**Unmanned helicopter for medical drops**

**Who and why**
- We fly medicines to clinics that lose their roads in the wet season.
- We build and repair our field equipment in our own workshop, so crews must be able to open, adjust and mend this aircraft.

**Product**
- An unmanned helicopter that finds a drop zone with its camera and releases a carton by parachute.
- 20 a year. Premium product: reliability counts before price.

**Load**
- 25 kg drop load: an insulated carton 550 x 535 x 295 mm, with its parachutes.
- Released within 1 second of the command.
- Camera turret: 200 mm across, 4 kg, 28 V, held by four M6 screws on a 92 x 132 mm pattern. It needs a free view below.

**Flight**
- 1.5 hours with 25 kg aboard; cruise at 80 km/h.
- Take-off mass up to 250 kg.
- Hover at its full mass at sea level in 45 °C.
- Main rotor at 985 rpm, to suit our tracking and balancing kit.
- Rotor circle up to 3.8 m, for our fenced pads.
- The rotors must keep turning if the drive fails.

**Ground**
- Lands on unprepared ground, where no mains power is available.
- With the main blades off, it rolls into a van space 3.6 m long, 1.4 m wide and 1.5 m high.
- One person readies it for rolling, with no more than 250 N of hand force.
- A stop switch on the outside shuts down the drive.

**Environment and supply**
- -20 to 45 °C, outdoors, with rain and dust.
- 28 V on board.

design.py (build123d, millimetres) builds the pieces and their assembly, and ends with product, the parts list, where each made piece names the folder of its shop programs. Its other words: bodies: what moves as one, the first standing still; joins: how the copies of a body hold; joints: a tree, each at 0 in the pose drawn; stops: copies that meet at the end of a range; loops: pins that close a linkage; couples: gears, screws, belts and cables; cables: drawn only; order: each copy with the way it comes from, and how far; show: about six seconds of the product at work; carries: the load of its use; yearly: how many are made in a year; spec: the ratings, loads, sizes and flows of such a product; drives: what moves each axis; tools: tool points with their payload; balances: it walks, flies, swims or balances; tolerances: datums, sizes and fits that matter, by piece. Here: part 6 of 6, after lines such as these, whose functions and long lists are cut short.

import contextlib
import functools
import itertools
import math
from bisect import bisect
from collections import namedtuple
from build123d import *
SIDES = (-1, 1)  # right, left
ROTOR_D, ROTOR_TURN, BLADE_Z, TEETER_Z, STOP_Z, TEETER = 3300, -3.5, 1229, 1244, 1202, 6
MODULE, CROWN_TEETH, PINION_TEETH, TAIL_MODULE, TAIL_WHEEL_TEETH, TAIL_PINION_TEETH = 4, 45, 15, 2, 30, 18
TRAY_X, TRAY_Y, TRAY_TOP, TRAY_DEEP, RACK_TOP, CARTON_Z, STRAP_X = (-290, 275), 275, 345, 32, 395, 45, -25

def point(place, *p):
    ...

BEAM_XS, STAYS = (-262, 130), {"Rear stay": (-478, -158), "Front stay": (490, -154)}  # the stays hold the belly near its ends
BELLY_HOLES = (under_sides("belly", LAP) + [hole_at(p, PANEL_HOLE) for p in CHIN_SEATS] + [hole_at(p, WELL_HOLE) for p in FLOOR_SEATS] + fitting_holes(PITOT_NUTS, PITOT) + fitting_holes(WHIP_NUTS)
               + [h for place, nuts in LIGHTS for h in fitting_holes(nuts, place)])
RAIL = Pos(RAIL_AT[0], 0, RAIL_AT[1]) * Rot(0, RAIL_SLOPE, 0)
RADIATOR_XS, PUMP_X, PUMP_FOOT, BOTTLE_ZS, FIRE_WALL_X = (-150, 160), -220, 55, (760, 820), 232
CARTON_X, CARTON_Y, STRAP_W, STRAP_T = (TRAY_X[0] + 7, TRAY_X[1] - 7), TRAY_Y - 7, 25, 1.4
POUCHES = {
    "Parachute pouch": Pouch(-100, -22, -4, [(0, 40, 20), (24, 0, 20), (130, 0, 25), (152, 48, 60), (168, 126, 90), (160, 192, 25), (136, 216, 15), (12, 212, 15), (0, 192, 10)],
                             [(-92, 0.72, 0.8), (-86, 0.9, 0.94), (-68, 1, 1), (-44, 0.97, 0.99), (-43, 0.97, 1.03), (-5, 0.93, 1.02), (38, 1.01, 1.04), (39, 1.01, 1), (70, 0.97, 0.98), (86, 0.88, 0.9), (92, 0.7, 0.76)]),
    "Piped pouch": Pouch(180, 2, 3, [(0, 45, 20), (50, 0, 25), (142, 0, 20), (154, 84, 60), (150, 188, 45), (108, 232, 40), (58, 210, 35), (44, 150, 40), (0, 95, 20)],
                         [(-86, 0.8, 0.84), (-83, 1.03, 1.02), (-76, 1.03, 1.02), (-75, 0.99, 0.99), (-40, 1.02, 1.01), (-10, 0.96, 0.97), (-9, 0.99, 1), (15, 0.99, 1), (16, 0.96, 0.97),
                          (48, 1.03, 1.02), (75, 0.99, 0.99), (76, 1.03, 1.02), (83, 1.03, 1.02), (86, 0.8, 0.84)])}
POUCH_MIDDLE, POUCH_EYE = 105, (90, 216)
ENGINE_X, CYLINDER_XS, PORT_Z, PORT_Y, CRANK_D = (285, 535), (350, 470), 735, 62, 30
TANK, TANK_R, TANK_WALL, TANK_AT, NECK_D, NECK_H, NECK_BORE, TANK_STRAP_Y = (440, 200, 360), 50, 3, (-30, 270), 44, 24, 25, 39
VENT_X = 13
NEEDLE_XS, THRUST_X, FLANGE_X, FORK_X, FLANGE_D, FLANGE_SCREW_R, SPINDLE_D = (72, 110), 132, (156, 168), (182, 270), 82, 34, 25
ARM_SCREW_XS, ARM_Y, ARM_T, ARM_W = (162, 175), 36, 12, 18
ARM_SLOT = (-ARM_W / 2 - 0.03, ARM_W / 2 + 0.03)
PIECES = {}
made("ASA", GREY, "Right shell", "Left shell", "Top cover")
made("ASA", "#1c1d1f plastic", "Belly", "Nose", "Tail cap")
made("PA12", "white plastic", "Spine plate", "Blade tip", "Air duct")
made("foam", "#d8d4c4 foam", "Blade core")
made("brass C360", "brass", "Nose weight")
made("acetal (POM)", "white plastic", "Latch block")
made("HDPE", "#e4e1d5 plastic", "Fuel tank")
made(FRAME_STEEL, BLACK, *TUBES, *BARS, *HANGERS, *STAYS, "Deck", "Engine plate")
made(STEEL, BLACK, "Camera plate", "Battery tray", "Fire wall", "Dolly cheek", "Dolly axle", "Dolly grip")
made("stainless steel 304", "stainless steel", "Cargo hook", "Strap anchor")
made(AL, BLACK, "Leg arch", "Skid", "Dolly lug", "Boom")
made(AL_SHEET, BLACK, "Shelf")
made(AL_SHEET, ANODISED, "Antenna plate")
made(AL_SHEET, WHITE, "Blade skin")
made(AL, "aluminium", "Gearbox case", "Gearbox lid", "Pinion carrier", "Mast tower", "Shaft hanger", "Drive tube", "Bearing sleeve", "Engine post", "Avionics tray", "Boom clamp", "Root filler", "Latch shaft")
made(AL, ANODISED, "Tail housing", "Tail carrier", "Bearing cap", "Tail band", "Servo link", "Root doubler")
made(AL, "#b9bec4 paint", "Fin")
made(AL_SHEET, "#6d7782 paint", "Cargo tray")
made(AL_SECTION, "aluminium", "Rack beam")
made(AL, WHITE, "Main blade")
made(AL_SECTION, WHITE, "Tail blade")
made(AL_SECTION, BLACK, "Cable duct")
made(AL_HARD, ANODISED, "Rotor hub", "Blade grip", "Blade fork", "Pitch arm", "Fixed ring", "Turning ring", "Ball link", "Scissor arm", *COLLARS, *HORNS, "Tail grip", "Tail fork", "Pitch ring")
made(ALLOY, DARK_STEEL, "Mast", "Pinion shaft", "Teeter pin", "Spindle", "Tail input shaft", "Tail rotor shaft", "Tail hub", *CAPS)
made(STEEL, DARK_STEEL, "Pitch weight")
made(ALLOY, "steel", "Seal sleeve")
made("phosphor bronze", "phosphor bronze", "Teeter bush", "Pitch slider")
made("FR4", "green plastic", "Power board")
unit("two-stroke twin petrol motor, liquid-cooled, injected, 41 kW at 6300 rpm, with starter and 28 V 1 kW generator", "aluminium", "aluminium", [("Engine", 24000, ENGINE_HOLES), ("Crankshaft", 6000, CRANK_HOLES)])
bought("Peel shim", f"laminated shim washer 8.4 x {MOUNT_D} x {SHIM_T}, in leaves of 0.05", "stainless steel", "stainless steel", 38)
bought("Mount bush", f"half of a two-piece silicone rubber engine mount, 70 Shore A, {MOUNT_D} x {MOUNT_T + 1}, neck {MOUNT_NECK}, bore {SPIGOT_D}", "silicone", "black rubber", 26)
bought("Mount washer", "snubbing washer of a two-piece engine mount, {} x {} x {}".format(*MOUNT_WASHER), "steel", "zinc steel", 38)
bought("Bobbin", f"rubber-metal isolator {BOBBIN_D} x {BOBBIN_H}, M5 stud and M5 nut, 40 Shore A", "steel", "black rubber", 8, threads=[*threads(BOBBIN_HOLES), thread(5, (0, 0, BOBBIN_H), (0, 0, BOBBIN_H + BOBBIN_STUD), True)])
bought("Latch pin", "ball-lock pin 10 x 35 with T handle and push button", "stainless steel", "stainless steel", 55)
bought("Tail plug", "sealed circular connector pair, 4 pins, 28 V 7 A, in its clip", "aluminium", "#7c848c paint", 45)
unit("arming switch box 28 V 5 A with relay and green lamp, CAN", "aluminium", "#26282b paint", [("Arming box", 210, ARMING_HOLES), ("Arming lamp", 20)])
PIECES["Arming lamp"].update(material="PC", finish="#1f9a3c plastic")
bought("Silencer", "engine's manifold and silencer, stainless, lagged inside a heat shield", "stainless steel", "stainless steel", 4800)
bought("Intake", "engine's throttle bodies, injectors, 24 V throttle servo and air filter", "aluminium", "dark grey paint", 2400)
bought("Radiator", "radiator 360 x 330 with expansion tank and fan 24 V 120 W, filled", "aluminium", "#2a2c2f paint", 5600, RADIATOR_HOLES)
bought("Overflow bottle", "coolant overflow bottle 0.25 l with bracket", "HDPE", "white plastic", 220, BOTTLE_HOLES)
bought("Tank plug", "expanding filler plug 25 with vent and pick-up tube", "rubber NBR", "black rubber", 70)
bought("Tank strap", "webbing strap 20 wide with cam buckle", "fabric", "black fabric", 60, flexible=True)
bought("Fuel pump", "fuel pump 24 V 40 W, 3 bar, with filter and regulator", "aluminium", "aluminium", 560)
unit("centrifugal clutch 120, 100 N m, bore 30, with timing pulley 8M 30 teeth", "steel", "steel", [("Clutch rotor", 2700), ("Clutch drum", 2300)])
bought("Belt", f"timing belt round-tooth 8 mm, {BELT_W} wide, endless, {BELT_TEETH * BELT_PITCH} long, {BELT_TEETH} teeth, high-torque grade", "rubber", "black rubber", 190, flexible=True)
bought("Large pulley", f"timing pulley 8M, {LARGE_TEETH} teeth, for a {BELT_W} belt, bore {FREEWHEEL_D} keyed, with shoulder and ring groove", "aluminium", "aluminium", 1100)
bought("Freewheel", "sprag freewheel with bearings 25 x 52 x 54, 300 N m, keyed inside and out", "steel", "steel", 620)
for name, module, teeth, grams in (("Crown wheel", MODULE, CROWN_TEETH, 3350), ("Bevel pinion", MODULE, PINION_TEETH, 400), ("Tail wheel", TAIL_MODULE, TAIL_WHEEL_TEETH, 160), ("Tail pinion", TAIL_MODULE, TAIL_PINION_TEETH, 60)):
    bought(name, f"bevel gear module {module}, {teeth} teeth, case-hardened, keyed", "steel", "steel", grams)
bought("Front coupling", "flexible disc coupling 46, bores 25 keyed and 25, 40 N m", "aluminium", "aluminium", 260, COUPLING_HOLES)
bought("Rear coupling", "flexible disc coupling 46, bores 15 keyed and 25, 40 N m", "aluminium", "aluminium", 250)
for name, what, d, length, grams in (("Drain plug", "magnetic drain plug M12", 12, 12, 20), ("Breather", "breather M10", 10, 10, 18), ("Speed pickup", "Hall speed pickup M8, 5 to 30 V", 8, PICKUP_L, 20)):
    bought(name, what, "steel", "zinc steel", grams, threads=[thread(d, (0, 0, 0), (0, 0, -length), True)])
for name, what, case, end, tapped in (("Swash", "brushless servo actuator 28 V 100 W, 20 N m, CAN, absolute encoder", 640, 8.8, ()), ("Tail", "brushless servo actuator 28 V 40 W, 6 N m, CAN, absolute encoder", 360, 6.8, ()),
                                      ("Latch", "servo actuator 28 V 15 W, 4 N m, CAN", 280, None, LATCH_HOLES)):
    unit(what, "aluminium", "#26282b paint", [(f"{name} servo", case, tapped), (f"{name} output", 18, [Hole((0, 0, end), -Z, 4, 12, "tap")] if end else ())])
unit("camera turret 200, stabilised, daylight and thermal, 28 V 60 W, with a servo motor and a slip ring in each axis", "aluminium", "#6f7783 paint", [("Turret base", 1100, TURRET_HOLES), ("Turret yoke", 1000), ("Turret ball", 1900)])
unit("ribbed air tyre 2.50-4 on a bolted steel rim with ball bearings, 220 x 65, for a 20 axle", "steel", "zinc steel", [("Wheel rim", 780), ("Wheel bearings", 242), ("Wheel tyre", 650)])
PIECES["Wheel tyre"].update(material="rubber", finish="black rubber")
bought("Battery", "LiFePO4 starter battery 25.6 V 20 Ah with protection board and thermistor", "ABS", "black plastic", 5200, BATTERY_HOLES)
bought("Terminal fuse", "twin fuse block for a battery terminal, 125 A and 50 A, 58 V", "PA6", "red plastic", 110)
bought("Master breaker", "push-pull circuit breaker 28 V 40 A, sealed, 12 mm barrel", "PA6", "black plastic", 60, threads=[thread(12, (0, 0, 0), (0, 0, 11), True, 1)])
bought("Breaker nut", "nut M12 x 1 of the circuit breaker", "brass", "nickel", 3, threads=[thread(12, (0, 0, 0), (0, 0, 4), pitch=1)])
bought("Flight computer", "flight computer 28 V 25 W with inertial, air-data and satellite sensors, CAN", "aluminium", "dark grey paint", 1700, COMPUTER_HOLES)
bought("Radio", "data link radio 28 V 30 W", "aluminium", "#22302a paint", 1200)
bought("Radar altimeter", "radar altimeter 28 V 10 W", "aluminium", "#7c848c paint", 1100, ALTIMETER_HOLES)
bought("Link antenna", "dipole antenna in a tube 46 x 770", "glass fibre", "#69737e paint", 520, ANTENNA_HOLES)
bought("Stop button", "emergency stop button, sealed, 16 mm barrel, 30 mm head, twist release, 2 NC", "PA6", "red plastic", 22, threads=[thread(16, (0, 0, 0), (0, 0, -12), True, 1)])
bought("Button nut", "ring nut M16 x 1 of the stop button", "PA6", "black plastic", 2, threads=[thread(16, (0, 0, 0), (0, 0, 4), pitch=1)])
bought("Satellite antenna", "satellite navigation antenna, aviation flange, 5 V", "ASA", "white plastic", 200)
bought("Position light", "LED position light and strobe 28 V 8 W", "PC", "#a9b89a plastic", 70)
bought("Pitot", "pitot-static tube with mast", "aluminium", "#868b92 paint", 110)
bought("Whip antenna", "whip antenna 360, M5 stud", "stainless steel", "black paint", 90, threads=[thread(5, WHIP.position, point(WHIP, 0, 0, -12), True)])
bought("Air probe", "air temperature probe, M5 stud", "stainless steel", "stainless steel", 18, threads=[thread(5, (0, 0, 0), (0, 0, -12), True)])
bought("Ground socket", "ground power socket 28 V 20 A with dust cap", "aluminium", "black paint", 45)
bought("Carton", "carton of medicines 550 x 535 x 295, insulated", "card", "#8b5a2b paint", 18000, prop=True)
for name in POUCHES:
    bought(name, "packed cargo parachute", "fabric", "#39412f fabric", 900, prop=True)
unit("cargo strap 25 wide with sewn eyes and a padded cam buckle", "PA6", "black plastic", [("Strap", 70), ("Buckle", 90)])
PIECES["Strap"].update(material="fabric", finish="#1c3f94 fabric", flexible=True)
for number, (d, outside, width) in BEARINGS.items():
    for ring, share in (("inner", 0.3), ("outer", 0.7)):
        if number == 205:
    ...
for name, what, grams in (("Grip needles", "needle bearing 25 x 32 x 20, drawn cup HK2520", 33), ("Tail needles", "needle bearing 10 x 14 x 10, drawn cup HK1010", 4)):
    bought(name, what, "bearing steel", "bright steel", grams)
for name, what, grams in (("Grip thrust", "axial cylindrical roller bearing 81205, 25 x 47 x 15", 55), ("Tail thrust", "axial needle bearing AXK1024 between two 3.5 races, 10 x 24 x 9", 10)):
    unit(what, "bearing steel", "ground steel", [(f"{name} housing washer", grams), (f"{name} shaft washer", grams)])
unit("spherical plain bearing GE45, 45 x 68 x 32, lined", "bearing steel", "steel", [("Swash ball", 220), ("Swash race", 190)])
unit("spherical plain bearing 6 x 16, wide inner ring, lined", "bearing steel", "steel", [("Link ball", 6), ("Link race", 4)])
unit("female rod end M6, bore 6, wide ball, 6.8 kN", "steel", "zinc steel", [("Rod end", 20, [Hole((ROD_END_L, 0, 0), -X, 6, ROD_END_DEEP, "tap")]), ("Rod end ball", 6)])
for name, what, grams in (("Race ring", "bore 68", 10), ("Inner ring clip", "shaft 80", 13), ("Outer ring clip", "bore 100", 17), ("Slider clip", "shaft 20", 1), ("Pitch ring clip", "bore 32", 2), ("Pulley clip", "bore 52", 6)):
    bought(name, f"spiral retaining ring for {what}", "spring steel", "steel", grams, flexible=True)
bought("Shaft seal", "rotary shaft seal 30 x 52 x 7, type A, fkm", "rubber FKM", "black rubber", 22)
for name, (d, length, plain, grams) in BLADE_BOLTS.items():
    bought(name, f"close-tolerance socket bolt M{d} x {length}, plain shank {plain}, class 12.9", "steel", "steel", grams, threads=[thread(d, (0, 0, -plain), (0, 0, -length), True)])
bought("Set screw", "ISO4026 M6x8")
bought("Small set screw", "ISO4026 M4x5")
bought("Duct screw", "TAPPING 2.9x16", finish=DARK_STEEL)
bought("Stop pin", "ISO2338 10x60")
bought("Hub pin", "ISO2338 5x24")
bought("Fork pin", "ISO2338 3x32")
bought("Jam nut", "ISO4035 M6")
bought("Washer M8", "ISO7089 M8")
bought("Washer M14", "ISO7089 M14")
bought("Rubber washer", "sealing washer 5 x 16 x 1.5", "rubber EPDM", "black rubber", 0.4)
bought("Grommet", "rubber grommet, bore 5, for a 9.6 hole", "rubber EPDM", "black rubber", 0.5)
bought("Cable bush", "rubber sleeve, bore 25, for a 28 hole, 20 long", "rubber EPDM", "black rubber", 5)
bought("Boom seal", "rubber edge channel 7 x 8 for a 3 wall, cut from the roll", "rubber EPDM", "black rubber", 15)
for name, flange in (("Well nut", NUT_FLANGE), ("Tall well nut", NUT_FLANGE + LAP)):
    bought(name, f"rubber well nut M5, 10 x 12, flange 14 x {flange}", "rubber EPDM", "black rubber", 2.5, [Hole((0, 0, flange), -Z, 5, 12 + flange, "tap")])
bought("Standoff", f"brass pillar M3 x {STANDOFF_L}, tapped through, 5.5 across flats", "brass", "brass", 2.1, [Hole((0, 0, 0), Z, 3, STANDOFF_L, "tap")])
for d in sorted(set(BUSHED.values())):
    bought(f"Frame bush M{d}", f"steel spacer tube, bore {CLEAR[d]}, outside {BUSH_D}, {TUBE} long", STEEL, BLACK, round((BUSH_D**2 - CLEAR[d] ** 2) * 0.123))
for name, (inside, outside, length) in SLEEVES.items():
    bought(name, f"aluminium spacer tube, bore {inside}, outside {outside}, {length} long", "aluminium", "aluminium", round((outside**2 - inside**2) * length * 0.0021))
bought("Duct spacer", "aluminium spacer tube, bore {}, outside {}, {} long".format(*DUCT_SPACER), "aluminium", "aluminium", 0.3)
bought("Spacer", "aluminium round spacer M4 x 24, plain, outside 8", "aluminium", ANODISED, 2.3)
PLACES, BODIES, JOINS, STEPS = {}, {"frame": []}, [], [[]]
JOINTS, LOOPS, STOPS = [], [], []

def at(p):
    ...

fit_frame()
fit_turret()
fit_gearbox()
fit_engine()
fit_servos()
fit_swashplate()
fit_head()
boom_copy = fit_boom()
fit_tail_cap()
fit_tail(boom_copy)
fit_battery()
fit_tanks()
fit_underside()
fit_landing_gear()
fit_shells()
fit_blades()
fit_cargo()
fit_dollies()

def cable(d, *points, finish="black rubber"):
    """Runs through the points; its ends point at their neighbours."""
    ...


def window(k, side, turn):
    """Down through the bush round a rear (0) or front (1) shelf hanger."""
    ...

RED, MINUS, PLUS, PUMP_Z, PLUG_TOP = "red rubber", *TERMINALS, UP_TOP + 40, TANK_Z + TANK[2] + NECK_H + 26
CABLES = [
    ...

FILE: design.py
    # Fuel from each tank's plug through its pump to the rail; the tanks' vents, which end outside; the coolant hoses
    *[cable(8, (TANK_AT[0], side * TANK_AT[1], PLUG_TOP), (TANK_AT[0], side * TANK_AT[1], PLUG_TOP + 25), (-90, side * 210, 1005), (-220, side * 160, 900), (-300, side * 140, 760), (-294, side * 136, 718), (PUMP_X - 48, side * 136, PUMP_Z))
      for side in SIDES],
    cable(8, (PUMP_X + 48, -136, PUMP_Z), (-140, -136, PUMP_Z), (60, -132, PUMP_Z), (135, -124, PUMP_Z), (280, -110, 695), (320, -100, 700), (340, -100, PORT_Z - 26)),
    cable(8, (PUMP_X + 48, 136, PUMP_Z), (-140, 136, PUMP_Z), (60, 132, PUMP_Z), (135, 124, PUMP_Z), (245, 105, 705), (262, 40, 700), (265, -40, 705), (290, -88, 715), (340, -100, PORT_Z - 22)),
    *[cable(6, (TANK_AT[0] + VENT_X, side * TANK_AT[1], PLUG_TOP), (TANK_AT[0] + VENT_X, side * TANK_AT[1], PLUG_TOP + 30), (-80, side * 215, 1025), (-250, side * 120, 960), (-300, side * 82, 820), (-325, side * 78, 650),
            (-400, side * 45 - 55, 590), (-438, -112 + side * 8, 545), *window(1, -1, 165 - side * 35), (-432, -119 + side * 4, 457), (-468 + side * 8, -120, 436), (-482 + side * 8, -140, 418),
            (-486 + side * 8, -162, 395), (-486 + side * 8, -168, 365)) for side in SIDES],
    cable(28, (410, 0, 862), (410, 0, 885), point(RAIL, -160, 0, -36), point(RAIL, -160, 0, -14)),
    cable(28, point(RAIL, 170, 108, -14), point(RAIL, 170, 108, -50), (680, 108, 700), (580, 105, 665), (500, 98, 664), (462, 86, 650)),
    cable(6, point(RAIL, -203, -22, 68), point(RAIL, -205, -70, 70), point(RAIL, -235, -110, 50), (260, -135, 960), (185, -150, 895), (182, -150, 868)),
    # Static lines from the pouches to the rack, and the risers that tie them to the carton
    *[cable(4, (CARTON_X[1] + POUCH_EYE[0], y, z + POUCH_EYE[1]), (CARTON_X[1] + 76, y, 274), (CARTON_X[1] + 30, y * 0.8, 345), (CARTON_X[1] - 30, y * 0.6, 366), (BEAM_XS[1] + 12.5, math.copysign(66, y), TRAY_TOP + 25),
            finish="#d2622a fabric") for y, z, *_ in POUCHES.values()],
    *[cable(4, (CARTON_X[1] + 60, y + rows[0][0], z + 110), (CARTON_X[1] + 35, y + rows[0][0] - 25, z + 125), (CARTON_X[1], y + rows[0][0] - 35, z + 135), finish="#2a8c86 fabric") for y, z, *_, rows in POUCHES.values()],
]


def controls(rotor, servos, pedal, pan, tilt, hook, seconds):
    return {"move": {"main rotor": rotor, "teeter": 0, **{f"swash servo {k}": v for k, v in enumerate(servos, 1)}, "tail servo": pedal, "camera pan": pan, "camera tilt": tilt, "cargo hook": hook}, "seconds": seconds, "steady": True}


product = {
    "name": "One unmanned helicopter",
    "yearly": 20,

    "pieces": PIECES, "bodies": BODIES, "joins": JOINS, "joints": JOINTS, "loops": LOOPS, "order": STEPS[0], "cables": CABLES,
    "stops": [{"joint": "teeter", "at": side * TEETER, "between": ["Rotor hub-1", "Stop pin-1"]} for side in SIDES] + STOPS,
    "couples": [
        {"follows": "input shaft", "drive": "main rotor", "ratio": CROWN_TEETH / PINION_TEETH, "between": ["Bevel pinion-1", "Crown wheel-1"]},
        {"follows": "crankshaft", "drive": "input shaft", "between": ["Clutch drum-1", "Large pulley-1"], "belt": "Belt-1"},
        {"follows": "tail shaft", "drive": "main rotor", "ratio": -CROWN_TEETH / PINION_TEETH, "between": ["Bevel pinion-2", "Crown wheel-1"]},
        {"follows": "tail rotor", "drive": "tail shaft", "ratio": TAIL_WHEEL_TEETH / TAIL_PINION_TEETH, "between": ["Tail pinion-1", "Tail wheel-1"]}],
    "drives": [
        {"joint": "main rotor", "by": ["Engine-1", "Crankshaft-1"], "rated": 385, "peak": 390, "speed": 5910},
        *[{"joint": f"swash servo {k}", "by": [f"Swash servo-{k}", f"Swash output-{k}"], "rated": 20, "peak": 32, "speed": 150} for k in (1, 2, 3)],
        {"joint": "tail servo", "by": ["Tail servo-1", "Tail output-1"], "rated": 6, "peak": 10, "speed": 200},
        {"joint": "cargo hook", "by": ["Latch servo-1", "Latch output-1"], "rated": 4, "peak": 7, "speed": 180},
        {"joint": "camera pan", "by": ["Turret base-1", "Turret yoke-1"], "rated": 1, "peak": 2, "speed": 180},
        {"joint": "camera tilt", "by": ["Turret yoke-1", "Turret ball-1"], "rated": 0.6, "peak": 1.2, "speed": 180}],
    "tools": [{"on": "Cargo tray-1", "at": at((STRAP_X, 0, TRAY_TOP)), "payload_kg": 25}],
    "carries": [{"on": ["Cargo hook-1", "Strap anchor-1"], "newtons": 245}],
    "balances": True,
    # A tail fork's pin hole is reamed with its grip, and a root filler's with its spar; the pitch arm's foot is a close fit in the slot of grip and fork
    "tolerances": {"together": [["Tail grip", "Tail fork"], ["Main blade", "Root filler"]]} | {name: {"general": "ISO 2768-mK", "features": [{"at": list(p), "place": 0.015} for p in faces]} for name, faces in (
        ("Blade grip", [(ARM_Y + 2, y, ARM_SCREW_XS[0]) for y in ARM_SLOT]), ("Blade fork", [(ARM_Y + 2, y, ARM_SCREW_XS[1]) for y in ARM_SLOT]),
        ("Pitch arm", [(FLANGE_X[1], side * ARM_W / 2, 2) for side in SIDES]))},
    "show": [controls(180, (-12, -12, -12), -4, 0, -90, 0, 1.5), controls(360, (16, 16, 16), 8, 0, -160, 0, 1.5), controls(540, (14, 24, 4), 4, -60, -140, 0, 1.5), controls(720, (0, 0, 0), 0, 0, -90, -55, 1.5)],
    # Mass: 210 kg at take-off, less 41 of fuel, and 9 for the dollies; the temperatures are an estimate
    "spec": {"grams": 178000, "volts": 28, "use": "aircraft, vehicle, outdoor", "celsius": [-20, 45], "rpm": 985},
}
